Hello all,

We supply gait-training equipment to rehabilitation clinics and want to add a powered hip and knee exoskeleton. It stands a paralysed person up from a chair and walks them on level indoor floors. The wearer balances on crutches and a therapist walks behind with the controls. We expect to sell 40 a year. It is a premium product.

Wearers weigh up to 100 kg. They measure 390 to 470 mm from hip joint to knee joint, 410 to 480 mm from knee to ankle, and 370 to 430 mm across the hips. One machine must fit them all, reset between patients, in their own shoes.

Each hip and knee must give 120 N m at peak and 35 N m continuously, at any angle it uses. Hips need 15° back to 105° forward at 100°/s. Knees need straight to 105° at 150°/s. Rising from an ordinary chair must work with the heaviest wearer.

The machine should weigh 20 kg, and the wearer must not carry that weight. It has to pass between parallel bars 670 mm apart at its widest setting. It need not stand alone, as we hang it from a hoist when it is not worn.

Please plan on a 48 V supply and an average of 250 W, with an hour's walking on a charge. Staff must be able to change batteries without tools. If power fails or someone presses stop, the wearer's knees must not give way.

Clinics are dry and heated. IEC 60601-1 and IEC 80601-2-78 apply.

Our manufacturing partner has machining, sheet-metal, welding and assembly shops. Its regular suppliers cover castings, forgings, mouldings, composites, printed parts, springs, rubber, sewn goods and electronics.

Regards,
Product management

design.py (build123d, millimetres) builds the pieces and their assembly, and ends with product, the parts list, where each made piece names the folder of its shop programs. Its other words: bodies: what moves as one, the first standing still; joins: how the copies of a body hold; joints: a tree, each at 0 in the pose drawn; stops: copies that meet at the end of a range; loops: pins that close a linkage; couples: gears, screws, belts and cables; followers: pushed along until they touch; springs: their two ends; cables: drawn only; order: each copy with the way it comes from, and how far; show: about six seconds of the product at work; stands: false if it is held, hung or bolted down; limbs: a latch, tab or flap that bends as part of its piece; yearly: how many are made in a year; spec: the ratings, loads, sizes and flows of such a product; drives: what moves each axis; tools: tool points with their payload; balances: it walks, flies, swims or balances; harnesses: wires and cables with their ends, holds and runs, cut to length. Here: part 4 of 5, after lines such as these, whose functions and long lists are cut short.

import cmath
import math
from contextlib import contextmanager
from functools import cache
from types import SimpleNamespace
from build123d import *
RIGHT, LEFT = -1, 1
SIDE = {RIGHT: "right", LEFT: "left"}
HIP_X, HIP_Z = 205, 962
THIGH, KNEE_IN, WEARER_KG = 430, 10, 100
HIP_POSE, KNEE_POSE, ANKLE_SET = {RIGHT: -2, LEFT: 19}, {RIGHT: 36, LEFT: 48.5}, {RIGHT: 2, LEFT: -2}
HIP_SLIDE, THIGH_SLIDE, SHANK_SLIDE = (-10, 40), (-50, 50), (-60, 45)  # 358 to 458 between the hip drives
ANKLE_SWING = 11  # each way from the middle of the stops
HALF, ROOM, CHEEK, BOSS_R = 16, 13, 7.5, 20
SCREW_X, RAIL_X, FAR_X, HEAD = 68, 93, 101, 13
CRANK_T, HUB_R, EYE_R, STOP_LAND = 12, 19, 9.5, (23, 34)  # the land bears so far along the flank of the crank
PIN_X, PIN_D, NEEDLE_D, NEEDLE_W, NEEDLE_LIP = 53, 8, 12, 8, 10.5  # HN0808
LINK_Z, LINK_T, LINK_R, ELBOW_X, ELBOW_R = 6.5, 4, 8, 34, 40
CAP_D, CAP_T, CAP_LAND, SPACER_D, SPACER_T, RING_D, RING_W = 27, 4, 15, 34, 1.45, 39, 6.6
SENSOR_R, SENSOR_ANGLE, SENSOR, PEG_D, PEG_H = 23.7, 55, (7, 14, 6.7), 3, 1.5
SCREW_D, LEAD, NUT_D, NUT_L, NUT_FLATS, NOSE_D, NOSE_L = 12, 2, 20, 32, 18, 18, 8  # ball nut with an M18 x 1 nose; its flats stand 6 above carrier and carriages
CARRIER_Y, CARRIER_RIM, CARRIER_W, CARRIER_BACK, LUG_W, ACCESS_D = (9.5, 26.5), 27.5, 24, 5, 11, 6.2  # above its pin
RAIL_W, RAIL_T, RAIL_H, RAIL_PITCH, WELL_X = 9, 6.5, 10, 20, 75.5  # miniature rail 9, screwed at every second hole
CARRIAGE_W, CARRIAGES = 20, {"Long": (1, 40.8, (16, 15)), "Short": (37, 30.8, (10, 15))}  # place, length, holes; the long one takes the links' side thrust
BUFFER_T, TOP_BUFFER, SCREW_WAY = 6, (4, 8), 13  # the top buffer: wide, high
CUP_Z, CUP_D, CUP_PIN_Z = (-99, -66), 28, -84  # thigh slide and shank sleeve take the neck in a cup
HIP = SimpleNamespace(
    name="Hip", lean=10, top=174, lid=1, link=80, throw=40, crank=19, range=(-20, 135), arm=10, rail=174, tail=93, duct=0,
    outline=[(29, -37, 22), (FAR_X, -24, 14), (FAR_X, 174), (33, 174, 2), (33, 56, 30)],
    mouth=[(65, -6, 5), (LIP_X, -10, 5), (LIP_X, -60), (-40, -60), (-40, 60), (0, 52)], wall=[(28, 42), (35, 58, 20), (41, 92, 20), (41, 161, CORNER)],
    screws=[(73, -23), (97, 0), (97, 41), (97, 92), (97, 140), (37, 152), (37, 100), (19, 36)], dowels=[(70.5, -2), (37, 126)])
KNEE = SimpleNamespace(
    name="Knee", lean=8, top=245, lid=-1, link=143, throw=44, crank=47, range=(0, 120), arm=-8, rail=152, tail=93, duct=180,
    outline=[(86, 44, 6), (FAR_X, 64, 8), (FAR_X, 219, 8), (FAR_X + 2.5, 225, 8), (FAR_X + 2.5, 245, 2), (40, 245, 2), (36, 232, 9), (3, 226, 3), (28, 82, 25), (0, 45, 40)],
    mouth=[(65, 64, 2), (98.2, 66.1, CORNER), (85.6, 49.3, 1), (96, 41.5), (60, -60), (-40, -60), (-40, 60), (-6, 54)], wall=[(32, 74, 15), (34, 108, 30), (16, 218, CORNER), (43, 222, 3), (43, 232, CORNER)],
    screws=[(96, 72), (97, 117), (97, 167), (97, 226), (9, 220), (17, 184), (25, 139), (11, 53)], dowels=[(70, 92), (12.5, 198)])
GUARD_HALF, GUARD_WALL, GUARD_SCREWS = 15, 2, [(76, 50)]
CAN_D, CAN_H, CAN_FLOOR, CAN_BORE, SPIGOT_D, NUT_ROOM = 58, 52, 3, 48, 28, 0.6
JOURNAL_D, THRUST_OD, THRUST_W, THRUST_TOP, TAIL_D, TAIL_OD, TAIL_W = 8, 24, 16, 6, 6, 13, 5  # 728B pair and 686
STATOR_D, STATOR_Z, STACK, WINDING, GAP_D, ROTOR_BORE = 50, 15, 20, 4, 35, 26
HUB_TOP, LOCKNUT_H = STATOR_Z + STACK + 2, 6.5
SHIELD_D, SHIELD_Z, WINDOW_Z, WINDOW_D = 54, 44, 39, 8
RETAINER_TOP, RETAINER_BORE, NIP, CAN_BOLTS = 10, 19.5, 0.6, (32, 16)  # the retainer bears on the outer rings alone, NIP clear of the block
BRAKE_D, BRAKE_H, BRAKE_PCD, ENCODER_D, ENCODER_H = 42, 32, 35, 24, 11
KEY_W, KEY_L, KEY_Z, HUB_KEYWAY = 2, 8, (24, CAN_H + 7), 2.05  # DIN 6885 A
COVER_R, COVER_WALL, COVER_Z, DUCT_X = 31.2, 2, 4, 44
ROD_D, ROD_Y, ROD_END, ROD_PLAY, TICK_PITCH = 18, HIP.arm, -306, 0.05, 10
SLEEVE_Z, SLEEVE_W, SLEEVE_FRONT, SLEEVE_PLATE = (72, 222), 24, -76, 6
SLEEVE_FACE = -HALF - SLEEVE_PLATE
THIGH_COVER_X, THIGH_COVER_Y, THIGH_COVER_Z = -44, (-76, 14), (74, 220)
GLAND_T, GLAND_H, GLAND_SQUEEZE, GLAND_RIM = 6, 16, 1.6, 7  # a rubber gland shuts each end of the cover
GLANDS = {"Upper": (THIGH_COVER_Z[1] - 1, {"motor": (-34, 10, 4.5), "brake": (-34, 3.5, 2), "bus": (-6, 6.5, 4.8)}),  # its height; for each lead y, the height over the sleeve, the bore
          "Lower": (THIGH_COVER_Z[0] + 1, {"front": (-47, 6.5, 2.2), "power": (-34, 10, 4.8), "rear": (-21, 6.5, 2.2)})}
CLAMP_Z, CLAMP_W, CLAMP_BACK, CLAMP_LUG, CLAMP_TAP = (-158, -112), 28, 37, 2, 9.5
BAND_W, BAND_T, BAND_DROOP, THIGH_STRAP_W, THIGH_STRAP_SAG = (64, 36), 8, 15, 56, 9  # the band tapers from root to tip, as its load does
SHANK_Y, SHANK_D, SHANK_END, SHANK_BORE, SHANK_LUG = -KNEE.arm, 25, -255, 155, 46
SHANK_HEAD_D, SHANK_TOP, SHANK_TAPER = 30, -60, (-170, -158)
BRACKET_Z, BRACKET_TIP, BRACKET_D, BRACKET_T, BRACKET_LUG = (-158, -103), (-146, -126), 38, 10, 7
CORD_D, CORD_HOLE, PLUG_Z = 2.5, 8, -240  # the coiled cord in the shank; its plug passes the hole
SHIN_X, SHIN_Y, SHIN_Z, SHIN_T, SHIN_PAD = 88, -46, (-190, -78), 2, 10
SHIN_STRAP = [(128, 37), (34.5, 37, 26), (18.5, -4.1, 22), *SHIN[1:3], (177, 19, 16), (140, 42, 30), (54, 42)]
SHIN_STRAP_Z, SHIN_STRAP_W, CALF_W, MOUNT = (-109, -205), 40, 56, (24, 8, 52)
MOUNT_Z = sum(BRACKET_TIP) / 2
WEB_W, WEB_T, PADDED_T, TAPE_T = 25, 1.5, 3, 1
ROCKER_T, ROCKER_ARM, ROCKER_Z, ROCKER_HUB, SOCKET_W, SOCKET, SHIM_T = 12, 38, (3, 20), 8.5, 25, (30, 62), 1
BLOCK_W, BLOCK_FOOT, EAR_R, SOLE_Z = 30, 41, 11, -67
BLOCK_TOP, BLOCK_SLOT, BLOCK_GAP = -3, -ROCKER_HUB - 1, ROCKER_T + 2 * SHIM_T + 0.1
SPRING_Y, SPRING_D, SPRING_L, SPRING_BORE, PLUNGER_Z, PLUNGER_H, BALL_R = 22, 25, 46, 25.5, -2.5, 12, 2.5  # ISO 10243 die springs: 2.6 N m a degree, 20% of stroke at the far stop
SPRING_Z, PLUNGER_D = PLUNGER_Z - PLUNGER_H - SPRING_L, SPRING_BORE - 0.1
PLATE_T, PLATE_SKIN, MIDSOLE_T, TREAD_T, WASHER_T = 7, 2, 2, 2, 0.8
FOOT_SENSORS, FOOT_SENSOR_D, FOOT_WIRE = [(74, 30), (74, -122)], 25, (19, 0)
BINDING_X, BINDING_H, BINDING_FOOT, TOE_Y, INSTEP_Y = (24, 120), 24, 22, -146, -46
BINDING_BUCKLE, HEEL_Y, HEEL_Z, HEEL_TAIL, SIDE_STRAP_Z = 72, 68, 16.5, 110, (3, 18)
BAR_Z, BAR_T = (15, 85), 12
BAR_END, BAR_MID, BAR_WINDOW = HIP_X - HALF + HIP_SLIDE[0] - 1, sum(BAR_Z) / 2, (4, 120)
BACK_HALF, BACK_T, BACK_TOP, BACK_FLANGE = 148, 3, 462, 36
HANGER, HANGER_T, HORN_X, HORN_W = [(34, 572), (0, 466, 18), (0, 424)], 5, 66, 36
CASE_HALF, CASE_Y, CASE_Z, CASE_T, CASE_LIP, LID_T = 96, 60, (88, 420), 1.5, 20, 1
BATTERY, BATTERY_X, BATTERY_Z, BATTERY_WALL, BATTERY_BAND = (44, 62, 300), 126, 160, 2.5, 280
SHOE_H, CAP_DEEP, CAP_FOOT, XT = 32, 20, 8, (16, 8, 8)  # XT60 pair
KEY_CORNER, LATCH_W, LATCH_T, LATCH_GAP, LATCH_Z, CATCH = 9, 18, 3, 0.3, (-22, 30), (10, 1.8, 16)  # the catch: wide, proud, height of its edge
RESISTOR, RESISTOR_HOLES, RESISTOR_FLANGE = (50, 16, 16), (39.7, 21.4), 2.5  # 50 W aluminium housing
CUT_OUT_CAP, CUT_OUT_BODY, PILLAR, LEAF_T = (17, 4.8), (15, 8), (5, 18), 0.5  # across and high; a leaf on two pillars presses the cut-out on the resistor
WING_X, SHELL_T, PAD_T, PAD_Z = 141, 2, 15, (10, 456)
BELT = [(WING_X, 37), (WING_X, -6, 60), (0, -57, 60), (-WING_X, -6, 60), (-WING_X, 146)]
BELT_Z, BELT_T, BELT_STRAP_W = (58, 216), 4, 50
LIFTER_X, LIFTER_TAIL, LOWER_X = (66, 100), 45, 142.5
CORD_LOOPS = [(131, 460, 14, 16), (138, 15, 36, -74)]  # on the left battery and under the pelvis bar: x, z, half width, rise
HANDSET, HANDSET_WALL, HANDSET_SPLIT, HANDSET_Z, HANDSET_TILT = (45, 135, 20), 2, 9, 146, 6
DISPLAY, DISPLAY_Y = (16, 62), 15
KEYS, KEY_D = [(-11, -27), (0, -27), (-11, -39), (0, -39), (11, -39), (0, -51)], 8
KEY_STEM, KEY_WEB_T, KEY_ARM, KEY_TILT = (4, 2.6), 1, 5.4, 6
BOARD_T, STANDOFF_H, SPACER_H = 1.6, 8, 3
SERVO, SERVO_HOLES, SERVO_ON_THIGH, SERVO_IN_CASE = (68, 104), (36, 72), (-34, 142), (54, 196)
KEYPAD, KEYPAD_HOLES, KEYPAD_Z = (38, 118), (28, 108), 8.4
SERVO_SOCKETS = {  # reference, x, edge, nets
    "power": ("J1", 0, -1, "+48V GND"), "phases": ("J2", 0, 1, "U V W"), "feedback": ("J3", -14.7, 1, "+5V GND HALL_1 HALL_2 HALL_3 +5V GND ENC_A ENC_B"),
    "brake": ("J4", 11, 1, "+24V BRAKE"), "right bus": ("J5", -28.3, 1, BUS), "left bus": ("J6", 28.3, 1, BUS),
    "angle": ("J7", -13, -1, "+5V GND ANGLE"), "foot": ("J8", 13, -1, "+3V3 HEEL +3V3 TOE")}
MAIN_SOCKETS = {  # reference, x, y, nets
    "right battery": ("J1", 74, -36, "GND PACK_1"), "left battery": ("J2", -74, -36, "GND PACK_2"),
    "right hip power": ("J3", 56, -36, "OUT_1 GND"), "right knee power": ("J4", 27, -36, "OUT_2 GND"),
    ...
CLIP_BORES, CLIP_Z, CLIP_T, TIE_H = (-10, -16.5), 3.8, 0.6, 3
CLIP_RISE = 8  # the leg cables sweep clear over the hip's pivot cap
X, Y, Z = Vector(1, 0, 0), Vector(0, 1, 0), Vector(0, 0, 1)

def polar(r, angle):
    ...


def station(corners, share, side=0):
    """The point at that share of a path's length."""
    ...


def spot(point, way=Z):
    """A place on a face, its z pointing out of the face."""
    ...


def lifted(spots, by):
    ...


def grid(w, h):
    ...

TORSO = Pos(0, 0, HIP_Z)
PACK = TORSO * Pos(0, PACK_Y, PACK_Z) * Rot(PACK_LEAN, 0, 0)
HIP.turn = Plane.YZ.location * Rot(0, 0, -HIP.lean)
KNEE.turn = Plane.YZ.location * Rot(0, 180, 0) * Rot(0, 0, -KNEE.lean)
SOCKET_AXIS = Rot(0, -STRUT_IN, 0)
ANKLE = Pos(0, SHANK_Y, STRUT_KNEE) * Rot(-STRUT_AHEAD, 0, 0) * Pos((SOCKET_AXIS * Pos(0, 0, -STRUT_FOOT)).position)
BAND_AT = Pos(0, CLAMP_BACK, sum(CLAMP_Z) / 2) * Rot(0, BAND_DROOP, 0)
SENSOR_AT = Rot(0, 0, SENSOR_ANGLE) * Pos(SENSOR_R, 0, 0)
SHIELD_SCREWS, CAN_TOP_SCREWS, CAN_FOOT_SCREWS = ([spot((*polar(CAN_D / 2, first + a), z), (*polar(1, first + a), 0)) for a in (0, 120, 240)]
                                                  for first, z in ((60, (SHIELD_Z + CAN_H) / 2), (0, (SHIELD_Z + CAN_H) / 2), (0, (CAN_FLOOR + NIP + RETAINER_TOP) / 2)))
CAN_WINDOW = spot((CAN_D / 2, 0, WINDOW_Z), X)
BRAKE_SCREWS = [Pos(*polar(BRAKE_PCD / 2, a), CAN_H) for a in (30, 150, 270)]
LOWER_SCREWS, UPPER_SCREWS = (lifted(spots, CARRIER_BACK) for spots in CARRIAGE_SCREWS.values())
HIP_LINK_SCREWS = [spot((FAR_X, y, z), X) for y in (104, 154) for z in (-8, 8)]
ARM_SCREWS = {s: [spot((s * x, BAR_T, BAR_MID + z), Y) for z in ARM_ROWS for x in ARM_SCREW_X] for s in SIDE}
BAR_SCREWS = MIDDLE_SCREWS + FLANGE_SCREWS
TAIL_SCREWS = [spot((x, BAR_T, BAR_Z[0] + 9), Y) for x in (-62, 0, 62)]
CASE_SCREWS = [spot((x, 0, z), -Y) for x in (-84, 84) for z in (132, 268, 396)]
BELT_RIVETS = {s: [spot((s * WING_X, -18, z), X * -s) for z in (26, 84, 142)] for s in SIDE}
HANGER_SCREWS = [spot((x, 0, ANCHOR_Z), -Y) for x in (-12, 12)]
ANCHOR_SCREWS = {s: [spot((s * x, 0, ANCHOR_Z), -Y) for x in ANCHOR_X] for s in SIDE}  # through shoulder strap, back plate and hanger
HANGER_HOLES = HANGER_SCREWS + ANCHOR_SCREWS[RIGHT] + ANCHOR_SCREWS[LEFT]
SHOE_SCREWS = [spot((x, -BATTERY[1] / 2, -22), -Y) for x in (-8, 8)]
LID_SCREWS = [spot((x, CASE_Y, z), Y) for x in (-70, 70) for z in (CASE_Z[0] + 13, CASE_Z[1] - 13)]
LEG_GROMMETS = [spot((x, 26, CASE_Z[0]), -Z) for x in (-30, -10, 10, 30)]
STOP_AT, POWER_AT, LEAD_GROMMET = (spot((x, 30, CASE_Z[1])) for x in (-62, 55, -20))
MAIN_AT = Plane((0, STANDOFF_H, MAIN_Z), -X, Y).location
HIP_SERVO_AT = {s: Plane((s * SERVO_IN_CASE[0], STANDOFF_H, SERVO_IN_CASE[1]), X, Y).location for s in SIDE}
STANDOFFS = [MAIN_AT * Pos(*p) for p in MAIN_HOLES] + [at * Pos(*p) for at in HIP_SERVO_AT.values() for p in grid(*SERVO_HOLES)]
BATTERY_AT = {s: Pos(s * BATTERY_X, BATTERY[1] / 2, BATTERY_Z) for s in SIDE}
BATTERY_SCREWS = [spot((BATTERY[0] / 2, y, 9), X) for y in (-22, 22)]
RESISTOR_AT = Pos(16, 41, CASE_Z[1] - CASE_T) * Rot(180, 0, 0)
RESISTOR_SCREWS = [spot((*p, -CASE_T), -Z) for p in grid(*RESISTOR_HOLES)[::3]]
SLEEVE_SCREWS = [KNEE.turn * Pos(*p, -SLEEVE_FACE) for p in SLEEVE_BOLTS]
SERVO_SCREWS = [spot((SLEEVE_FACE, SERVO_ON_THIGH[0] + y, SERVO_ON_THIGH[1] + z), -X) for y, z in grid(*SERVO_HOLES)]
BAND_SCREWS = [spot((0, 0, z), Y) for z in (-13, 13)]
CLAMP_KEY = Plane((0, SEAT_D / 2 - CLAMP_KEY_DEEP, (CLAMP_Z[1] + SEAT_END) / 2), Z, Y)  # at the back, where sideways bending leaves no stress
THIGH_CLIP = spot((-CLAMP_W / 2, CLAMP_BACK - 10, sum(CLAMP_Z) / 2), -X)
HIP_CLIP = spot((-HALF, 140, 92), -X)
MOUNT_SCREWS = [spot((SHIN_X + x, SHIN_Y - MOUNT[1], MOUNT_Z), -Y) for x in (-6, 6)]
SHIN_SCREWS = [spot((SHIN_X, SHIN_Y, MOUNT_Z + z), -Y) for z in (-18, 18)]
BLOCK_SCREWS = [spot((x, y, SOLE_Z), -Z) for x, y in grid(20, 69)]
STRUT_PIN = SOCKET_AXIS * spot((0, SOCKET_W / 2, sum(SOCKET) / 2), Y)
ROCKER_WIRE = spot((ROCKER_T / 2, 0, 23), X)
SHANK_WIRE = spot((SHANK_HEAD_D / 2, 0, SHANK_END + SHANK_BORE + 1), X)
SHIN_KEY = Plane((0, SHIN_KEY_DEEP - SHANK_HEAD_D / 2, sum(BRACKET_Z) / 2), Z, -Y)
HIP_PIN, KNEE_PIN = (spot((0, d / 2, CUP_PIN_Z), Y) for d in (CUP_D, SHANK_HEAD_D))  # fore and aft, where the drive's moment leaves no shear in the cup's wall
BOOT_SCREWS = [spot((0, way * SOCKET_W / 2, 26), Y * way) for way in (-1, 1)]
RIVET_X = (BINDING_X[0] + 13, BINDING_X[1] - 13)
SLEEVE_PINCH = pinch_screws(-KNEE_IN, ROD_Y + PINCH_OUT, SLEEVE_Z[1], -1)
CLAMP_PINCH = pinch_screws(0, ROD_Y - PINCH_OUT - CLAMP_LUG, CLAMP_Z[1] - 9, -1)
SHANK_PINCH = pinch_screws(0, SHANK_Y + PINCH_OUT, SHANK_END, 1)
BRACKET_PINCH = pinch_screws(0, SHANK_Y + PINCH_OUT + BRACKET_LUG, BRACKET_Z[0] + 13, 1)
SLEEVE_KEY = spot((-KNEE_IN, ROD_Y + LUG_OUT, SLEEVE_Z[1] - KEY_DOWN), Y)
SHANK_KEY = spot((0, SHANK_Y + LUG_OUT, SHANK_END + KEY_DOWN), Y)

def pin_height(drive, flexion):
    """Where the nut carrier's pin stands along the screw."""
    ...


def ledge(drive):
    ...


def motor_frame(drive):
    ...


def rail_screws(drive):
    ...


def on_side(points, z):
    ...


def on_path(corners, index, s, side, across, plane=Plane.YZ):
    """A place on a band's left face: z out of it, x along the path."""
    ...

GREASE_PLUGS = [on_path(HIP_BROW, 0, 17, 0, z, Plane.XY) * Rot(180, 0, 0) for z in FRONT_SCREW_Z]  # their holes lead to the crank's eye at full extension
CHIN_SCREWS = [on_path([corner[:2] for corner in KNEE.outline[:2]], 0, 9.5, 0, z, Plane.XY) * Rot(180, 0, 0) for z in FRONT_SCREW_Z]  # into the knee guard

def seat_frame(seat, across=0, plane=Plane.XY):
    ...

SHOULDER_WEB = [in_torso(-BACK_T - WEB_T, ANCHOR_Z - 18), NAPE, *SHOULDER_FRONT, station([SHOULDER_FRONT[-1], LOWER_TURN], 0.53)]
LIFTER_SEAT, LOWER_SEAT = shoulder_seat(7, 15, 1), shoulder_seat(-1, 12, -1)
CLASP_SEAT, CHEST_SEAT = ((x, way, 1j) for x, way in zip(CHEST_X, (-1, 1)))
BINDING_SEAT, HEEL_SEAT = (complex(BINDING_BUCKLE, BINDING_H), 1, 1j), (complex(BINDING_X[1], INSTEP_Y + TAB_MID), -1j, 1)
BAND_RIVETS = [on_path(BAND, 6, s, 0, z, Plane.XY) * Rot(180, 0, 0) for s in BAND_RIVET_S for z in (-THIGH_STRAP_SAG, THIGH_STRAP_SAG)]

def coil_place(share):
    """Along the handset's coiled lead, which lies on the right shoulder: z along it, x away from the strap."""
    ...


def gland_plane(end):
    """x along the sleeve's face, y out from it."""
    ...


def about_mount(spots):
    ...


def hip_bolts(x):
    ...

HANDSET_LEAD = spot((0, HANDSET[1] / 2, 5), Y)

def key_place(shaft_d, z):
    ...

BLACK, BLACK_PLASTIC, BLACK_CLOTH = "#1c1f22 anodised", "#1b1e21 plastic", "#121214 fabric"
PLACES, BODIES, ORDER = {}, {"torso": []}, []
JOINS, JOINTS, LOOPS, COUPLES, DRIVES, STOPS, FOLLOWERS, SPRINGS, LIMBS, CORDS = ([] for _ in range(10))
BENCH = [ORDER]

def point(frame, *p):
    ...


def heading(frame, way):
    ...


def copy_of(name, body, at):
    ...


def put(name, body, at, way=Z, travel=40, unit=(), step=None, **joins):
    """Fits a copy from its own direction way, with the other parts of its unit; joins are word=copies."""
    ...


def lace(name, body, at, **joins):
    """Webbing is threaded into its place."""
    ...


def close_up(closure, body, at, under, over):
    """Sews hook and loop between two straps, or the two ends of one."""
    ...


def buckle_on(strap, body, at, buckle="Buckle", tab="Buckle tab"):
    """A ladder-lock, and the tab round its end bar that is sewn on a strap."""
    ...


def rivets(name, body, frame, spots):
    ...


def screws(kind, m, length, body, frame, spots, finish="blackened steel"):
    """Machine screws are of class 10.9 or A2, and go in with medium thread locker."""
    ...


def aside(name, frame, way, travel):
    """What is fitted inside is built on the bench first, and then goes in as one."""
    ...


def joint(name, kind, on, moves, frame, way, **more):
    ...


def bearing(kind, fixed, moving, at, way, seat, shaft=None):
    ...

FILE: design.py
def fit_linkage(drive, tag, frame, flexion, moving):
    """Crank, push links, and the nut carrier with its rail and ball screw; needles, washers, rail and screw go in with lithium grease."""
    nut, links, motor = f"{tag} nut", f"{tag} links", frame * motor_frame(drive)
    eye, rise = polar(drive.throw, drive.crank - flexion), pin_height(drive, flexion)
    hub, slide = frame * Rot(0, 0, drive.lean - flexion), frame * Pos(0, rise)
    link = frame * Pos(*eye) * Rot(0, 0, math.degrees(math.atan2(rise - eye[1], PIN_X - eye[0])))
    lever = put(f"{drive.name} crank", moving, hub)
    put("Pivot shaft", moving, hub, press=lever)
    for side in (-1, 1):
        face = hub * spot((0, 0, side * CRANK_T / 2), Z * side)
        put("Pivot spacer", moving, face)
        if side != drive.lid:
            put("Sensor ring", moving, face, glue=lever)
    put("Needle bearing", moving, link, press=lever)
    pins = [put("Link pin", links, link)]
    first = put(f"{drive.name} push link", links, link * Pos(0, 0, -LINK_Z - LINK_T), -Z, press=pins)
    pins.append(put("Link pin", links, link * Pos(drive.link, 0), press=first))
    with aside(f"{tag} carrier", frame, Z, 40):
        BENCH[-1].append({"put": [*(copy_of(f"{kind} carriage", nut, slide) for kind in CARRIAGES), copy_of(f"{drive.name} rail", ON_BODY[tag], frame)]})
        carrier = put("Nut carrier", nut, slide, -X)
        screws("Countersunk", 3, 8, nut, slide, UPPER_SCREWS)
        screws("Button", 3, 8, nut, slide, LOWER_SCREWS)
        put("Needle bearing", nut, slide * Pos(PIN_X, 0), press=carrier)
        # The nut stays on its screw. With the carrier in a vise, an 18 spanner draws it to 30 N m, on thread locker.
        screw = put(f"{drive.name} ball screw", f"{tag} rotor", motor, Z, 180)
        ball_nut = copy_of("Ball nut", nut, motor * Pos(0, 0, rise + CARRIER_Y[1] - drive.top))
        BENCH[-1][-1]["put"].append(ball_nut)
    put(f"{drive.name} push link", links, link * Pos(0, 0, LINK_Z), press=pins)
    for x, pin in zip((0, drive.link), pins):
        for side in (-1, 1):
            put("Circlip", links, link * spot((x, 0, side * (LINK_Z + LINK_T + 0.05)), Z * side), travel=10, snap=pin)
    joint(links, "hinge", moving, links, link, Z)
    LOOPS.append({"between": [links, nut], "at": point(slide, PIN_X, 0), "axis": heading(frame, Z)})
    return lever, carrier, screw, ball_nut


def fit_motor(drive, tag, frame, screw):
    """Thrust bearings, motor, brake and encoder, all on the ball screw's shaft."""
    fixed, rotor, motor = ON_BODY[tag], f"{tag} rotor", frame * motor_frame(drive)
    parts = SimpleNamespace(frame=frame, motor=motor, screw=screw, brake=None)
    with aside(f"{tag} bearing block", motor, Z, 120):
        base = put("Bearing block", fixed, motor)
        bearing("Thrust", fixed, rotor, motor * Pos(0, 0, THRUST_TOP - THRUST_W), Z, base, screw)  # drawn on to the journal by its locknut and a sleeve
    put("Bearing retainer", fixed, motor, travel=100)
    screws("Countersunk", 4, 20, fixed, motor, on_side(grid(*CAN_BOLTS), RETAINER_TOP))
    put("Key", rotor, motor * key_place(JOURNAL_D, KEY_Z[0]).location, step={"path": [heading(motor, X * 5), heading(motor, Z * 90)]}, press=parts.screw)
    with aside(f"{tag} stator", motor, Z, 100):
        can = put("Motor can", fixed, motor)
        parts.stator, parts.windings = put("Stator", fixed, motor * Pos(0, 0, STATOR_Z), Z, 90, [("Windings", fixed)], glue=can)
        put("Lead bush", fixed, motor * CAN_WINDOW, press=can)
    screws("Countersunk", 3, 10, fixed, motor, CAN_FOOT_SCREWS)
    with aside(f"{tag} rotor hub", motor, Z, 90):
        parts.rotor = put("Rotor", rotor, motor * Pos(0, 0, STATOR_Z), glue=put("Rotor hub", rotor, motor))
    put("Locknut", rotor, motor * Pos(0, 0, HUB_TOP), travel=60)
    with aside(f"{tag} end shield", motor, Z, 60):
        seat = put("End shield", fixed, motor)
        bearing("Tail", fixed, rotor, motor * Pos(0, 0, SHIELD_Z), -Z, seat, parts.screw)
    screws("Countersunk", 3, 8, fixed, motor, CAN_TOP_SCREWS)
    put("Key", rotor, motor * key_place(TAIL_D, KEY_Z[1]).location, press=parts.screw)
    seat = parts.brake = put("Brake body", fixed, motor, Z, 60, [("Brake disc", rotor)])[0]
    screws("Cap", 3, 35, fixed, motor, lifted(BRAKE_SCREWS, BRAKE_H - 4))
    parts.encoder_at = motor * Pos(0, 0, CAN_H + BRAKE_H)
    parts.encoder, disc = put("Encoder body", fixed, parts.encoder_at, Z, 30, [("Encoder disc", rotor)], glue=seat)
    JOINS.append([disc, parts.screw, "press"])
    joint(rotor, "hinge", fixed, rotor, motor, Z)
    return parts


def fit_drive(drive, tag, frame, flexion, moving):
    fixed, lid, nut, rise = ON_BODY[tag], drive.lid, f"{tag} nut", pin_height(drive, flexion)
    joint(tag, "hinge", fixed, moving, frame, -Z, range=[limit - flexion for limit in drive.range])
    tub = put(f"{drive.name} housing", fixed, frame)
    sensor_at = frame * SENSOR_AT * Pos(0, 0, lid * (SENSOR[2] / 2 - ROOM)) * Rot(0, 90 - 90 * lid, 0)
    sensor = put("Joint sensor", fixed, sensor_at)
    screws("Button", 3, 8, fixed, frame, on_side([polar(SENSOR_R, SENSOR_ANGLE)], -lid * HALF), "stainless steel")
    buffer = put("Bottom buffer", fixed, frame * Pos(WELL_X - 5, ledge(drive)) * Rot(-90, 0, 0), Y * -lid, glue=tub)
    top_buffer = put("Top buffer", fixed, frame * Plane((RAIL_X - RAIL_H - 0.3, drive.top - HEAD - TOP_BUFFER[1] / 2, 0), Z, -X).location, X * lid, glue=tub)
    if drive is HIP:
        put("Hip lip", fixed, frame * Pos(0, 0, -ROOM), glue=tub)
        screws("Button", 3, 6, fixed, frame, GREASE_PLUGS, "stainless steel")
    with aside(f"{tag} linkage", frame, Z * lid, 50):
        lever, carrier, screw, ball_nut = fit_linkage(drive, tag, frame, flexion, moving)
    screws("Countersunk", 4, 14, fixed, frame, rail_screws(drive))
    parts = fit_motor(drive, tag, frame, screw)
    for place in on_side(drive.dowels, lid * (HALF - 10)):
        put("Lid dowel", fixed, frame * place, press=tub)
    cover = put(f"{drive.name} lid", fixed, frame, Z * lid)
    screws("Countersunk", 3, 10, fixed, frame, on_side(drive.screws, lid * HALF))
    for side, cheek in ((-lid, tub), (lid, cover)):
        face = frame * spot((0, 0, side * HALF), Z * side)
        put("Pivot bearing", fixed, face, press=cheek)
        put(f"{drive.name} pivot cap", moving, face)
        screws("Countersunk", 5, 12, moving, face, [Pos(0, 0, CAP_T)])
    stroke = [ledge(drive) + BUFFER_T - CARRIER_Y[0] - rise, pin_height(drive, drive.range[0]) - rise]
    joint(nut, "slide", fixed, nut, frame * Pos(SCREW_X, rise), Y, range=stroke)
    STOPS.extend({"joint": nut, "at": end, "between": [carrier, pad]} for end, pad in zip(stroke, (buffer, top_buffer)))
    STOPS.append({"joint": tag, "at": drive.range[0] - flexion, "between": [lever, tub]})  # metal on metal; the top buffer only cushions the last two degrees
    COUPLES.append({"follows": f"{tag} rotor", "drive": nut, "ratio": -360 / LEAD, "between": [screw, ball_nut], "unit": True})
    # 0.6 N m, 1.8 at peak, through the screw at 90% push with 1.7 and 5.1 kN: 40 and 120 N m on the shortest lever, 24 mm. 4150 rpm give 180 degrees a second on the longest.
    # The seated knee's lever of 37 mm gives up to 186 N m, and its brake holds 250; the hip's holds 166 or more. The amplifiers limit the hips to 120 N m at every angle.
    DRIVES.append({"joint": tag, "by": [parts.stator, parts.rotor], "rated": 40, "peak": 120, "speed": 180 if drive is KNEE else 120, "brake": True})
    parts.housing, parts.lid, parts.crank, parts.sensor, parts.sensor_at = tub, cover, lever, sensor, sensor_at
    return parts


def fit_resistor(at):
    """Resistor and cut-out both go on heat paste; the case is the sink."""
    feet = [s * Rot(180, 0, 0) for s in lifted(RESISTOR_SCREWS, -CASE_T - RESISTOR_FLANGE)]
    put("Brake resistor", "torso", at)
    screws("Button", 3, 10, "torso", at, RESISTOR_SCREWS)
    for foot in feet:
        put("Pillar", "torso", at * foot, travel=20)
    put("Thermal cut-out", "torso", at * Pos(0, 0, RESISTOR[2]))
    put("Cut out leaf", "torso", at * Pos(0, 0, RESISTOR_FLANGE + PILLAR[1]))
    screws("Button", 3, 6, "torso", at, lifted(feet, PILLAR[1] + LEAF_T))


def fit_backpack():
    put("Pelvis bar", "torso", PACK)
    put("Back plate", "torso", PACK, -Y)
    screws("Button", 5, 12, "torso", PACK, lifted(BAR_SCREWS, BACK_T))
    put("Tail plate", "torso", PACK, Y)
    screws("Button", 4, 12, "torso", PACK, lifted(TAIL_SCREWS, BACK_T))
    with aside("hanger", PACK, Y, 40):
        hanger = put("Hanger", "torso", PACK)
        for s in lifted(HANGER_HOLES, -HANGER_T):
            put("Clinch nut", "torso", PACK * s * Rot(180, 0, 0), press=hanger)
    screws("Button", 4, 12, "torso", PACK, lifted(HANGER_SCREWS, BACK_T))
    with aside("case", PACK, Y, 60):
        case = put("Case", "torso", PACK)
        for s in lifted(CASE_SCREWS + LID_SCREWS, -CASE_T):
            put("Clinch nut", "torso", PACK * s * Rot(180, 0, 0), travel=10, press=case)
        for s in lifted(STANDOFFS, -STANDOFF_H):
            put("Standoff", "torso", PACK * s, -Z, press=case)
        for s in LEG_GROMMETS:
            put("Leg grommet", "torso", PACK * s, snap=case)
        put("Lead grommet", "torso", PACK * LEAD_GROMMET, snap=case)
        put("Stop button", "torso", PACK * STOP_AT)
        put("Stop button nut", "torso", PACK * STOP_AT * Pos(0, 0, -CASE_T), -Z)
        put("Power switch", "torso", PACK * POWER_AT, snap=case)
        fit_resistor(PACK * RESISTOR_AT)
        put("Main board", "torso", PACK * MAIN_AT, travel=70)
        for at in HIP_SERVO_AT.values():
            put("Servo board", "torso", PACK * at, travel=70)
        screws("Button", 3, 6, "torso", PACK, lifted(STANDOFFS, BOARD_T))
    for at in BATTERY_AT.values():
        with aside(f"shoe {len(PLACES.get('Battery shoe', [])) + 1}", PACK, Y, 80):
            put("Battery socket", "torso", PACK * at * Pos(0, 0, -CAP_FOOT - XT[2]), glue=put("Battery shoe", "torso", PACK * at))
        screws("Tapping", 2.9, 9.5, "torso", PACK * at, lifted(SHOE_SCREWS, BACK_T))
    for half, s in (("Belt flap", LEFT), ("Belt", RIGHT)):
        lace(half, "torso", TORSO)
        rivets("Belt rivet", "torso", PACK, BELT_RIVETS[s])
    close_up("Belt", "torso", TORSO * Pos(0, 0, BELT_Z[0] + 56), "Belt flap-1", "Belt-1")
    put("Back shell", "torso", PACK, step={"path": [heading(PACK, Y * -4), heading(PACK, Z * 600)]})
    screws("Button", 4, 10, "torso", PACK, lifted(CASE_SCREWS, BACK_T + SHELL_T))


def leg_frames(s):
    hip = TORSO * Pos(s * HIP_X, 0, 0)
    thigh = hip * Rot(-HIP_POSE[s], 0, 0)
    knee = thigh * Pos(-s * KNEE_IN, 0, -THIGH)
    shank = knee * Rot(KNEE_POSE[s], 0, 0)
    ankle = shank * handed(s, ANKLE)
    bodies = {f"{link}_body": f"{SIDE[s]} {link}" for link in ("thigh", "sleeve", "shank", "strut", "foot")}
    return SimpleNamespace(s=s, side=SIDE[s], Side=SIDE[s].capitalize(), hip_body=f"{SIDE[s]} hip frame", hip=hip, thigh=thigh, knee=knee, shank=shank, ankle=ankle, foot=ankle * Rot(-ANKLE_SET[s], 0, 0), **bodies)


def handed(s, place, keep_x=False):
    """A place on the right leg, or its twin on the left; keep_x turns a flat piece over instead."""
    if s == RIGHT:
        return place
    plane = Plane(place)
    origin, x_dir, z_dir = (Vector(-v.X, v.Y, v.Z) for v in (plane.origin, plane.x_dir, plane.z_dir))
    return (Plane(origin, x_dir, -z_dir) if keep_x else Plane(origin, -x_dir, z_dir)).location


def all_handed(s, places, lift=0):
    return [handed(s, p) for p in lifted(places, lift)]


def clip_frame(place, run):
    return Plane(place.position, run, Plane(place).z_dir).location


def fit_clip(leg, body, frame, place, run):
    at = frame * handed(leg.s, clip_frame(place, run)) * Pos(0, 0, CLIP_RISE)
    put("Clip spacer", body, at)
    clip = put("Cable clip", body, at)
    screws("Button", 4, 8 + CLIP_RISE, body, at, [Pos(0, 0, 2)])
    return clip, at


def fit_hip(leg):
    s, body, name = leg.s, leg.hip_body, f"{leg.side} hip width"
    with aside(f"{leg.side} hip drive", PACK, X * s, 130):
        leg.hip_drive = fit_drive(HIP, f"{leg.side} hip", leg.hip * HIP.turn, HIP_POSE[s], leg.thigh_body)
        put("Hip link", body, leg.hip, Y)
        screws("Cap", 5, 16, body, leg.hip * HIP.turn, lifted(HIP_LINK_SCREWS, 8))
        arm = put(f"{leg.Side} hip slide", body, PACK, Y)
        screws("Cap", 6, 30, body, PACK, lifted(hip_bolts(s * HIP_X), BAR_T))
    for place in lifted(ARM_SCREWS[s], BAR_T):
        put("Washer M6", "torso", PACK * place)
    clamps = screws("Cap", 6, 25, "torso", PACK, lifted(ARM_SCREWS[s], BAR_T + 1.6))
    joint(name, "slide", "torso", body, PACK * Pos(s * BAR_END, BAR_T, BAR_MID), X * s, range=HIP_SLIDE, holds_by=["Pelvis bar-1", arm])
    STOPS.extend({"joint": name, "at": end, "between": [arm, screw]} for end, screw in zip(HIP_SLIDE, clamps[::-1]))
    leg.hip_clip = fit_clip(leg, body, leg.hip, HIP_CLIP, (0, *polar(1, 205)))


def pin_neck(lever, cup, body, mouth):
    """Retaining compound takes up the neck's play in its cup, so that it cannot fret; heat frees it."""
    JOINS.append([cup, lever, "glue"])
    put("Neck pin", body, mouth * Pos(0, 0, -CUP_D), press=lever)


def fit_thigh(leg):
    s, upper, lower = leg.s, leg.thigh_body, leg.sleeve_body
    rod_at = leg.thigh * Pos(0, ROD_Y, 0)
    rod = put("Thigh slide", upper, rod_at, -Z)
    pin_neck(leg.hip_drive.crank, rod, upper, rod_at * HIP_PIN)
    put("Thigh collar", upper, rod_at * Pos(0, 0, CLAMP_Z[1]), -Z, 210)
    put("Clamp key", upper, rod_at * CLAMP_KEY.location, press=rod)
    clamp = put(f"{leg.Side} thigh clamp", upper, leg.thigh, -Z, 210, clamp=rod)
    screws("Cap", 4, 16, upper, leg.thigh, all_handed(s, CLAMP_PINCH))
    band_at = leg.thigh * handed(s, BAND_AT, keep_x=True)
    leg.band = put("Thigh band", upper, band_at, Y)
    screws("Button", 5, 16, upper, band_at, lifted(BAND_SCREWS, BAND_T))
    strap_at = band_at * Pos(0, 0, s * THIGH_STRAP_SAG)
    strap = lace("Thigh strap", upper, strap_at)
    rivets("Band rivet", upper, band_at, lifted(BAND_RIVETS, PADDED_T))
    close_up("Thigh", upper, strap_at, strap, strap)
    leg.thigh_clip = fit_clip(leg, upper, leg.thigh, THIGH_CLIP, Z)
    frame = leg.knee * KNEE.turn
    with aside(f"{leg.side} knee drive", leg.knee, -Z, 130):
        leg.knee_drive = fit_drive(KNEE, f"{leg.side} knee", frame, KNEE_POSE[s], leg.shank_body)
        put("Knee guard", lower, frame, step={"path": [heading(frame, Vector(-6.6, -8.8)), heading(frame, Y * -120)]})
        screws("Tapping", 2.9, 13, lower, frame, on_side(GUARD_SCREWS, HALF) + on_side(GUARD_SCREWS, -HALF) + CHIN_SCREWS, "stainless steel")
        leg.sleeve = put(f"{leg.Side} thigh sleeve", lower, leg.knee, X * s)
        screws("Countersunk", 5, 25, lower, leg.knee, all_handed(s, SLEEVE_SCREWS))
        for place in all_handed(s, SERVO_SCREWS):
            put("Board spacer", lower, leg.knee * place)
        leg.servo_at = leg.knee * handed(s, Plane((SLEEVE_FACE - SPACER_H, *SERVO_ON_THIGH), -Y, -X).location)
        leg.servo = put("Servo board", lower, leg.servo_at)
        screws("Button", 3, 10, lower, leg.knee, all_handed(s, SERVO_SCREWS[1:3], SPACER_H + BOARD_T))
        leg.glands = {end: put(f"{end} gland", lower, leg.knee * handed(s, gland_plane(end).offset(GLAND_T / 2).location, keep_x=True), Y, glue=leg.sleeve) for end in GLANDS}
    key = put("Dog screw", lower, leg.knee * handed(s, SLEEVE_KEY))
    screws("Cap", 4, 16, lower, leg.knee, all_handed(s, SLEEVE_PINCH))
    telescope(f"{leg.side} thigh length", upper, lower, leg.thigh * Pos(0, ROD_Y, SLEEVE_Z[1] - THIGH), THIGH_SLIDE, leg.sleeve, rod, key)


def telescope(name, upper, lower, frame, travel, sleeve, rod, key):
    joint(name, "slide", upper, lower, frame, -Z, range=travel, holds_by=[sleeve, rod])
    STOPS.extend({"joint": name, "at": end, "between": [rod, key]} for end in travel)


def fit_shank(leg):
    s, body = leg.s, leg.shank_body
    with aside(f"{leg.side} upper shank", leg.shank, -Z, 50):
        leg.shank_sleeve = put("Shank sleeve", body, leg.shank * Pos(0, SHANK_Y, 0))
        put("Shin key", body, leg.shank * Pos(0, SHANK_Y, 0) * SHIN_KEY.location, press=leg.shank_sleeve)
        put(f"{leg.Side} shin bracket", body, leg.shank, Z, 110, clamp=leg.shank_sleeve)
        screws("Cap", 4, 16, body, leg.shank, all_handed(s, BRACKET_PINCH))
    pin_neck(leg.knee_drive.crank, leg.shank_sleeve, body, leg.shank * Pos(0, SHANK_Y) * KNEE_PIN * Pos(0, 0, (CUP_D - SHANK_HEAD_D) / 2))
    cuff = leg.shank * handed(s, Pos(0, 0, MOUNT_Z), keep_x=True)
    with aside(f"{leg.side} shin cuff", leg.shank, Y, 120):
        leg.shin_plate = plate = put("Shin plate", body, cuff)
        for place in lifted(about_mount(SHIN_SCREWS), -SHIN_T):
            put("Clinch nut", body, cuff * place * Rot(180, 0, 0), press=plate)
        put("Shin mount", body, cuff, -Y)
        screws("Button", 4, 12, body, cuff, lifted(about_mount(SHIN_SCREWS), MOUNT[1]), "stainless steel")
        put("Shin pad", body, cuff, Y, glue=plate)
    screws("Button", 5, 16, body, leg.shank, all_handed(s, MOUNT_SCREWS, BRACKET_T))
    for z in SHIN_STRAP_Z:
        at = leg.shank * handed(s, Pos(0, 0, z + SHIN_STRAP_W / 2), keep_x=True)
        strap = lace("Shin strap", body, at, glue=plate)  # it goes round the plate, and the glue only keeps its height
        close_up("Shin", body, at, strap, strap)
    for share in {RIGHT: (0.1, 0.05), LEFT: (0.98, 0.02)}[s]:
        x, y = station(SHIN_STRAP, share, -PADDED_T / 2)
        top = Vector(point(leg.shank, -s * x, y, SHIN_STRAP_Z[1] + (SHIN_STRAP_W - CALF_W) / 2))
        end = top - Z * {RIGHT: 62, LEFT: 74}[s]
        put("Cord end", body, Pos(end), step={"in_place": "tied"})
        CORDS.append({"d": 1.5, "finish": BLACK_CLOTH, "through": [[body, top, -Z], [body, end, -Z]]})


def fit_bindings(leg):
    s, foot, halves = leg.s, leg.foot_body, []
    for name, y in (("Toe strap", TOE_Y), ("Instep strap", INSTEP_Y)):
        at = leg.foot * handed(s, Pos(0, y, SOLE_Z) * Rot(90, 0, 0), keep_x=True)
        inner = put("Buckle strap", foot, at, Y)
        buckle_on(inner, foot, at * seat_frame(BINDING_SEAT))
        halves.append((lace(name, foot, at), inner))
        rivets("Rivet", foot, at, [spot((x, WEB_T, 0), Y) for x in RIVET_X])
    for x, way, straps in zip(BINDING_X, (1, -1), zip(*halves)):
        lace("Side strap", foot, leg.foot * Pos(-s * (x + way * 1.5 * WEB_T), 0, SOLE_Z), sew=straps)
    at = leg.foot * handed(s, Pos(0, 0, SOLE_Z + HEEL_Z), keep_x=True)
    buckle_on(inner, foot, at * seat_frame(HEEL_SEAT))
    lace("Heel strap", foot, at, sew=halves[-1][0])


def fit_foot(leg):
    s, strut, foot = leg.s, leg.strut_body, leg.foot_body
    with aside(f"{leg.side} lower leg", leg.shank, -Z, 120):
        leg.plate = plate = put(f"{leg.Side} foot plate", foot, leg.foot)
        leg.plate_bush = put("Wire bush", foot, leg.foot * handed(s, Pos(*FOOT_WIRE, SOLE_Z)), press=plate)
        leg.block = put("Ankle block", foot, leg.foot)
        for way in (-1, 1):  # bearings, washers, bores and plungers go in with lithium grease
            put("Needle bearing", foot, leg.foot * spot((way * (BLOCK_GAP + NEEDLE_W) / 2, 0, 0), X * way), press=leg.block)
        screws("Countersunk", 5, 16, foot, leg.foot, lifted(BLOCK_SCREWS, PLATE_T))
        fit_bindings(leg)
        under = SOLE_Z - PLATE_T - MIDSOLE_T
        leg.midsole = put("Midsole", foot, leg.foot * handed(s, Pos(0, 0, under + MIDSOLE_T / 2), keep_x=True), Z * s, glue=plate)
        leg.foot_sensors = [put("Foot sensor", foot, leg.foot * Pos(-s * x, y, under), -Z, glue=plate) for x, y in FOOT_SENSORS]
        plungers = {}
        for end, y in (("front", -SPRING_Y), ("rear", SPRING_Y)):
            body, seat = f"{leg.side} {end} plunger", leg.foot * Pos(0, y, SPRING_Z)
            SPRINGS.append({"copy": put("Ankle spring", foot, seat, travel=90), "from": [foot, point(seat)], "to": [body, point(seat, 0, 0, SPRING_L)]})
            plungers[y] = body, put("Spring plunger", body, leg.foot * Pos(0, y, PLUNGER_Z))
        with aside(f"{leg.side} rocker", leg.foot, Z, 50):
            leg.rocker = rocker = put(f"{leg.Side} ankle rocker", strut, leg.ankle)
            for way in (-1, 1):
                put("Ankle washer", strut, leg.ankle * spot((way * ROCKER_T / 2, 0, 0), X * way), glue=rocker)
            put("Wire bush", strut, leg.ankle * handed(s, ROCKER_WIRE), press=rocker)
        put("Ankle pin", strut, leg.ankle * spot((s * BLOCK_W / 2, 0, 0), X * -s), press=rocker)
        tube = put(f"{leg.Side} shank strut", strut, leg.shank, Vector(heading(handed(s, ANKLE * SOCKET_AXIS), Z)), glue=rocker)
        cord_at = leg.shank * Pos(0, SHANK_Y, PLUG_Z)  # the coil takes up the shank's travel
        leg.plug, leg.cord = put("Strut plug", strut, cord_at, Z, 100, [("Shank cord", leg.shank_body)], press=tube)
        SPRINGS.append({"copy": leg.cord, "from": [strut, point(cord_at)], "to": [leg.shank_body, point(leg.shank, 0, SHANK_Y, SHANK_WIRE.position.Z + CORD_D)]})
        screws("Button", 4, 30, strut, leg.ankle, [handed(s, STRUT_PIN)])
        put("Nut M4", strut, leg.ankle * handed(s, STRUT_PIN) * Pos(0, 0, -SOCKET_W) * Rot(180, 0, 0), travel=10)
        name, tilt = f"{leg.side} ankle", math.radians(ANKLE_SET[s])
        ends = [way * ANKLE_SWING - ANKLE_SET[s] for way in (-1, 1)]
        joint(name, "hinge", strut, foot, leg.ankle, -X, range=ends)
        STOPS.extend({"joint": name, "at": end, "between": [leg.block, rocker]} for end in ends)
        for y, (body, plunger) in plungers.items():  # the two screws set the angle at which the foot rests
            tip = put("Thrust screw", strut, leg.ankle * Pos(0, y, (PLUNGER_Z + BALL_R - y * math.sin(tilt)) / math.cos(tilt)))
            joint(body, "slide", foot, body, leg.foot * Pos(0, y, PLUNGER_Z), Z, range=[-5.5, 5.5])
            FOLLOWERS.append({"joint": body, "between": [plunger, tip], "toward": 1})
        wire_foot(leg)
    leg.cord_exit = leg.shank * handed(s, Pos(0, SHANK_Y) * Rot(0, 0, 180) * SHANK_WIRE)  # the cord's tail is drawn through before the strut goes in
    leg.grommet = put("Cord grommet", leg.shank_body, leg.cord_exit, travel=10, press=leg.shank_sleeve)
    key = put("Dog screw", leg.shank_body, leg.shank * SHANK_KEY)
    screws("Cap", 4, 16, leg.shank_body, leg.shank, SHANK_PINCH)
    telescope(f"{leg.side} shank length", leg.shank_body, strut, leg.shank * Pos(0, SHANK_Y, SHANK_END), SHANK_SLIDE, leg.shank_sleeve, tube, key)


def fit_covers(leg):
    s, body = leg.s, leg.sleeve_body
    hip, knee = leg.hip_drive.motor, leg.knee_drive.motor
    put("Hip motor cap", leg.hip_body, hip, travel=100)
    screws("Button", 3, 8, leg.hip_body, hip, [SHIELD_SCREWS[0], *lifted(SHIELD_SCREWS[1:2], COVER_R - CAN_D / 2), SHIELD_SCREWS[2]])
    put("Knee motor cap", body, knee, travel=90)
    screws("Button", 3, 10, body, knee, lifted(SHIELD_SCREWS, COVER_R - CAN_D / 2))
    put("Tread", leg.foot_body, leg.foot * handed(s, Pos(0, 0, SOLE_Z - PLATE_T - MIDSOLE_T - TREAD_T / 2), keep_x=True), Z * s, glue=leg.midsole)
    for half, place in zip(("front", "rear"), BOOT_SCREWS):
        put(f"{leg.Side} {half} ankle cover", leg.strut_body, leg.ankle, Plane(place).z_dir, 60)
        screws("Button", 3, 8, leg.strut_body, leg.ankle, lifted([place], 2))
    put(f"{leg.Side} thigh cover", body, leg.knee, X * s)
    screws("Button", 3, 25, body, leg.knee, all_handed(s, SERVO_SCREWS[::3], SLEEVE_FACE - THIGH_COVER_X - 2), "stainless steel")


def fit_battery(s, shoe):
    at, back = PACK * BATTERY_AT[s], BATTERY[1] / 2
    LIMBS.append({"name": f"{SIDE[s]} battery latch", "of": shoe, "box": [[-LATCH_W, back + 0.1, LATCH_Z[0] + 0.5], [LATCH_W, back + 10, LATCH_Z[1] + 2]],
                  "at": point(at, 0, back + LATCH_T, LATCH_Z[0]), "axis": heading(at, -X), "range": [0, 3.5]})
    with aside(f"{SIDE[s]} battery", PACK, Z, 320):
        cap = put("Battery cap", "torso", at)
        put("Battery plug", "torso", at * Pos(0, 0, -CAP_FOOT), -Z, glue=cap)
        put("Cell block", "torso", at * Pos(0, 0, CAP_DEEP), glue=cap)
        case = put("Battery case", "torso", at, travel=310, snap=shoe)
        screws("Tapping", 2.9, 9.5, "torso", at, BATTERY_SCREWS)
    band_at = PACK * handed(-s, Pos(0, 0, BATTERY_BAND), keep_x=True)
    strap = lace("Battery strap", "torso", band_at, tie=[case, "Back plate-1"])
    close_up("Battery", "torso", band_at, strap, strap)


HANDSET_AT = TORSO * on_path(BELT, 4, 30, BELT_T + WEB_T, HANDSET_Z, Plane.XY) * Rot(0, 0, 180 + HANDSET_TILT)


def fit_shoulders():
    webs = {s: lace(f"{side.capitalize()} shoulder strap", "torso", TORSO) for s, side in SIDE.items()}
    for places in ANCHOR_SCREWS.values():
        for place in lifted(places, BACK_T + WEB_T):
            put("Anchor washer", "torso", PACK * place, travel=10)
        screws("Button", 4, 16, "torso", PACK, lifted(places, BACK_T + WEB_T + 1))
    pad = put("Back pad", "torso", PACK, -Z, 460, glue="Back shell-1")  # stuck-on hook and loop, which lets it off the screws behind
    for (s, web), belt in zip(webs.items(), ("Belt-1", "Belt flap-1")):  # each ends on its own side, beside the belt's rivets
        side = SIDE[s].capitalize()
        lace(f"{side} shoulder pad", "torso", TORSO, glue=[pad, web])  # without its cloth cover
        for seat, x in ((LIFTER_SEAT, LIFTER_X[1]), (LOWER_SEAT, LOWER_X)):
            buckle_on(web, "torso", TORSO * seat_frame(seat, s * x, Plane.YZ))
        lace(f"{side} lifter", "torso", TORSO, tie="Hanger-1")
        lace("Lower strap", "torso", TORSO * Pos(s * LOWER_X, 0), sew=belt)
        put("Small D ring", "torso", TORSO * on_path(SHOULDER_WEB, 8, 0, -WEB_T, s * 116) * Rot(180, 0, 0), sew=web)
    chest = TORSO * on_path(SHOULDER_WEB, 10, 28, -WEB_T, 0) * Rot(180, 0, 90)
    _, plug = put("Clasp socket", "torso", chest * seat_frame(CLASP_SEAT, plane=Plane.XZ), unit=[("Clasp plug", "torso")], sew=webs[RIGHT])
    buckle_on(webs[LEFT], "torso", chest * seat_frame(CHEST_SEAT, plane=Plane.XZ), "Chest buckle", "Chest tab")
    lace("Chest strap", "torso", chest, sew=plug)  # its short end is stitched back round the plug's bar
    coil = put("Coiled lead", "torso", TORSO, Vector(0, -1, 1).normalized())
    put("Lead keeper", "torso", TORSO * coil_place(0.86), step={"in_place": "wound"}, tie=coil, sew=webs[RIGHT])  # opened, it lets the therapist walk behind with the handset

def fit_harness():
    fit_shoulders()
    belt = "Belt-1"
    straps = [lace("Belt strap", "torso", TORSO * Pos(0, 0, z), sew=belt) for z in (BELT_Z[0] + 14, BELT_Z[0] + 74)]
    for index, s, turn in ((5, 30, 0), (1, 43, 180)):
        put("D ring", "torso", TORSO * on_path(BELT, index, s, BELT_T + WEB_T, BELT_Z[0] + 54, Plane.XY) * Rot(0, 0, turn), sew=straps[0])
    with aside("handset", HANDSET_AT, Y, 55):
        front = put("Handset front", "torso", HANDSET_AT)
        web = put("Key web", "torso", HANDSET_AT, -Z, glue=front)  # along its top edge only
        for k, place in enumerate(KEYS, 1):
            at = Pos(*place, HANDSET[2] - HANDSET_WALL)
            # the web gives all round the key, not at one edge
            LIMBS.append({"name": f"key {k}", "of": web, "box": [point(at, -KEY_ARM, -KEY_ARM, -2), point(at, KEY_ARM, KEY_ARM, 1)], "at": point(HANDSET_AT * at, 0, KEY_ARM, 0),
                          "axis": heading(HANDSET_AT, X), "range": [0, KEY_TILT], "with": [put("Key cap", "torso", HANDSET_AT * at, glue=web)]})
        with aside("handset board", HANDSET_AT, -Z, 30):
            board = put("Handset board", "torso", HANDSET_AT * Pos(0, 0, KEYPAD_Z))
            put("Display", "torso", HANDSET_AT * Pos(0, DISPLAY_Y, KEYPAD_Z + BOARD_T), solder=board)
        back = put("Handset back", "torso", HANDSET_AT, -Z)
        put("Lead boot", "torso", HANDSET_AT * HANDSET_LEAD, snap=back)
        put("Belt clip", "torso", HANDSET_AT, -Z, glue=back, clamp=belt)
        screws("Tapping", 2.2, 9.5, "torso", HANDSET_AT, [spot((*p, 6), -Z) for p in grid(*KEYPAD_HOLES)])
    for x, z, half, rise in CORD_LOOPS:
        out = Z * math.copysign(1, rise)
        bight = ((x - half, z, out), (x, z + rise, X), (x + half, z, -out))
        CORDS.append({"d": 3, "finish": BLACK_CLOTH, "through": [["torso", point(PACK, u, BAR_T / 2, v), heading(PACK, way)] for u, v, way in bight]})
    horns = [point(PACK * on_path(HANGER, 0, 24, 0, s * HORN_X)) for s in SIDE]
    top = [0, horns[0][1] - 30, horns[0][2] + 170]
    CORDS.extend({"d": 4, "finish": "#1a6fb5 fabric", "through": [["torso", end, (Vector(top) - Vector(horn)).normalized()] for end in (horn, top)]} for horn in horns)


# ======== Wiring: whatever runs outside a cover is a jacketed cable, or is sleeved
# Rails:  48 V (the cells give 39 to 50 V), 10 A fused, from each battery to the main board; 5 A fused to each of the four amplifiers.
#         5 V 1 A and 3.3 V on the main board and each amplifier; the handset takes the main board's 3.3 V through a switch that limits it to 0.1 A.
#         24 V 1 A on each amplifier for its brake, and 12 V from it for the gate drivers of bridge and brake.
# Motors: 6 A, 18 A peak, from J2 of the joint's amplifier; Hall sensors and encoder to J3; brake, 0.4 A, from J4; joint sensor to J7; heel and toe pads to J8.
# Stop:   one contact of the button opens RUN, which every bus cable carries; without it the 24 V rails are off, the bridges dead and all four joints braked.
#         The other opens both batteries' switches.
# Return: above 53 V a comparator puts the braking resistor, 410 W, across the rail by J14; sitting down gives back 250 to 320 W.
#         The resistor has a 5 A slow fuse, and a cut-out on J15 that opens both batteries' switches at 85 C and stays open.
HARNESSES = []
PHASE_WIRE, SIGNAL_WIRE, FINE_WIRE, BATTERY_WIRE = "AWG20 PTFE", "AWG28 PTFE", "AWG30 PTFE flex", "AWG18 silicone"
SLEEVED_D = 2.6
CUT_LENGTHS = {  # what crosses a hip slide has a loop for the widest setting
    "cells": (85,), "battery": (260,), "hip power": (75,), "hip bus": (55, 140, 55), "foot": (38, 18, 109, 18, 33, 285), "shank": (8, 175, 39, 11.5),
    "leg power": (135, 115, 305, 325, 265, 115, 9.5), "leg bus": (115, 130, 335, 325, 260, 95, 22),
    "right hip motor": (33, 95, 66, 135, 85, 23, 28, 30), "left hip motor": (33, 95, 66, 135, 90, 23, 28, 30), "knee motor": (33, 95, 72, 20.5, 29), "brake": (125, 27),
    "right hip sensor": (90, 110, 135, 105, 90, 65), "left hip sensor": (75, 110, 135, 105, 90, 80), "right knee sensor": (95, 12), "left knee sensor": (130, 12),
    "stop": (45,), "switch": (50,), "resistor": (105,), "cut-out": (40,), "shoulder": (63, 140), "handset": (235, 36),
}


def wire_end(on, by, frame, at, out, row=None, **more):
    return {"on": on, "by": by, "at": point(frame, *at), "out": heading(frame, out), **({"row": heading(frame, row)} if row else {}), **more}


def hold(frame, at, way, **more):
    return {"at": point(frame, *at), "along": heading(frame, Vector(way).normalized()), **more}


def tied(body, on, frame, at, out, way, d):
    """Sticks a tie base on a face, and holds a bundle d across on it."""
    place = frame * Plane(at, way, out).location
    return hold(place, (0, 0, TIE_H + d / 2 + 0.1), X, tie=put("Tie base", body, place, travel=8, glue=on))


def led(frame, *points):
    return [point(frame, *p) for p in points]


def servo_end(board, name, **more):
    return {"board": board, "ref": SERVO_SOCKETS[name][0], **more}


def main_end(name, **more):
    return {"board": "Main board-1", "ref": MAIN_SOCKETS[name][0], "keyed": "by its cut length and a numbered sleeve", **more}


def harness(name, ends, holds, *runs, cover=None, after=None, **content):
    """The free lengths go in behind each end or hold that a run leaves."""
    lengths, laid = iter(CUT_LENGTHS.get(name) or CUT_LENGTHS[name.partition(" ")[2]]), []
    for run in runs:
        via = [part for stop in run[:-1] for part in ((stop, next(lengths)) if isinstance(stop, str) else (stop,))] + run[-1:]
        laid.append({"via": via, "cover": cover[run[0]]} if cover and run[0] in cover else via)
    HARNESSES.append({"name": name, "after": after or BENCH[-1][-1]["put"][0], "ends": ends, "holds": holds, "runs": laid, **content})


def strands(nets, source, target, kind, colours, amps, first=1):
    return [[net, f"{source}.{k + 1}", f"{target}.{k + first}", f"{kind} {colour}", amps] for k, (net, colour) in enumerate(zip(nets.split(), colours.split()))]


def cable(kind, d, nets, colours, amps, far_nets=None):
    names = [a if a == b else f"{a}>{b}" for a, b in zip(nets.split(), (far_nets or nets).split())]
    return [{"kind": kind, "d": d, "from": "main", "to": "far", "cores": [[net, str(k), str(k), colour, amps] for k, (net, colour) in enumerate(zip(names, colours.split()), 1)]}]


def wire_motor(name, parts, board, way, holds, brake=False):
    motor = parts.motor
    ends = {"motor": wire_end(parts.windings, "lead", motor, (21.5, 0, WINDOW_Z + 1), X, Y, pitch=0.7), "encoder": wire_end(parts.encoder, "PicoBlade 4", parts.encoder_at, (ENCODER_D / 2, 0, 4), X, Y, fitted_in_place=True),
            **{socket: servo_end(board, socket, fitted_in_place=True) for socket in ("phases", "feedback")}}
    runs = [["motor", *led(motor, (30, 0, WINDOW_Z), (35.5, 0, 23)), "duct"], ["encoder", *led(parts.encoder_at, (27, 0, 4), (37, 0, -7)), "duct"], ["duct", *way, "fork"], ["fork", "phases"], ["fork", "feedback"]]
    wires = strands("U V W", "motor", "phases", PHASE_WIRE, "black black black", 6) + strands("+5V GND ENC_A ENC_B", "encoder", "feedback", SIGNAL_WIRE, "red black white grey", 0.03, 6)
    wires += [[net, f"motor.{k + 3}", f"feedback.{k}", f"{SIGNAL_WIRE} {colour}", 0.02] for k, (net, colour) in enumerate(zip(SERVO_SOCKETS["feedback"][3].split(), "red black yellow green blue".split()), 1)]
    if brake:  # its leads go the motor's way
        ends |= {"coil": wire_end(parts.brake, "lead", motor, (BRAKE_D / 2, 0, CAN_H + 17), X, Y, pitch=1.5), "brake": servo_end(board, "brake", fitted_in_place=True)}
        runs = [*runs[:2], ["coil", *led(motor, (29, 4, CAN_H + 16), (35, 7, CAN_H + 4)), "duct"], *runs[2:], ["fork", "brake"]]
        wires += strands("+24V BRAKE", "coil", "brake", SIGNAL_WIRE, "orange brown", 0.4)
    harness(name, ends, {"duct": hold(motor, (36, 0, 17), -Z), **holds}, *runs, cover={"motor": "sleeve", "duct": "braid"}, wires=wires)


def wire_sensor(name, parts, board, holds, way):
    ends = {"sensor": wire_end(parts.sensor, "lead", parts.sensor_at, (0, SENSOR[1] / 2, 0), Y, X, pitch=1), "angle": servo_end(board, "angle", fitted_in_place=True)}
    harness(name, ends, holds, ["sensor", *way, "angle"], cover={"sensor": "sleeve"}, wires=strands("+5V GND ANGLE", "sensor", "angle", SIGNAL_WIRE, "black black black", 0.02))
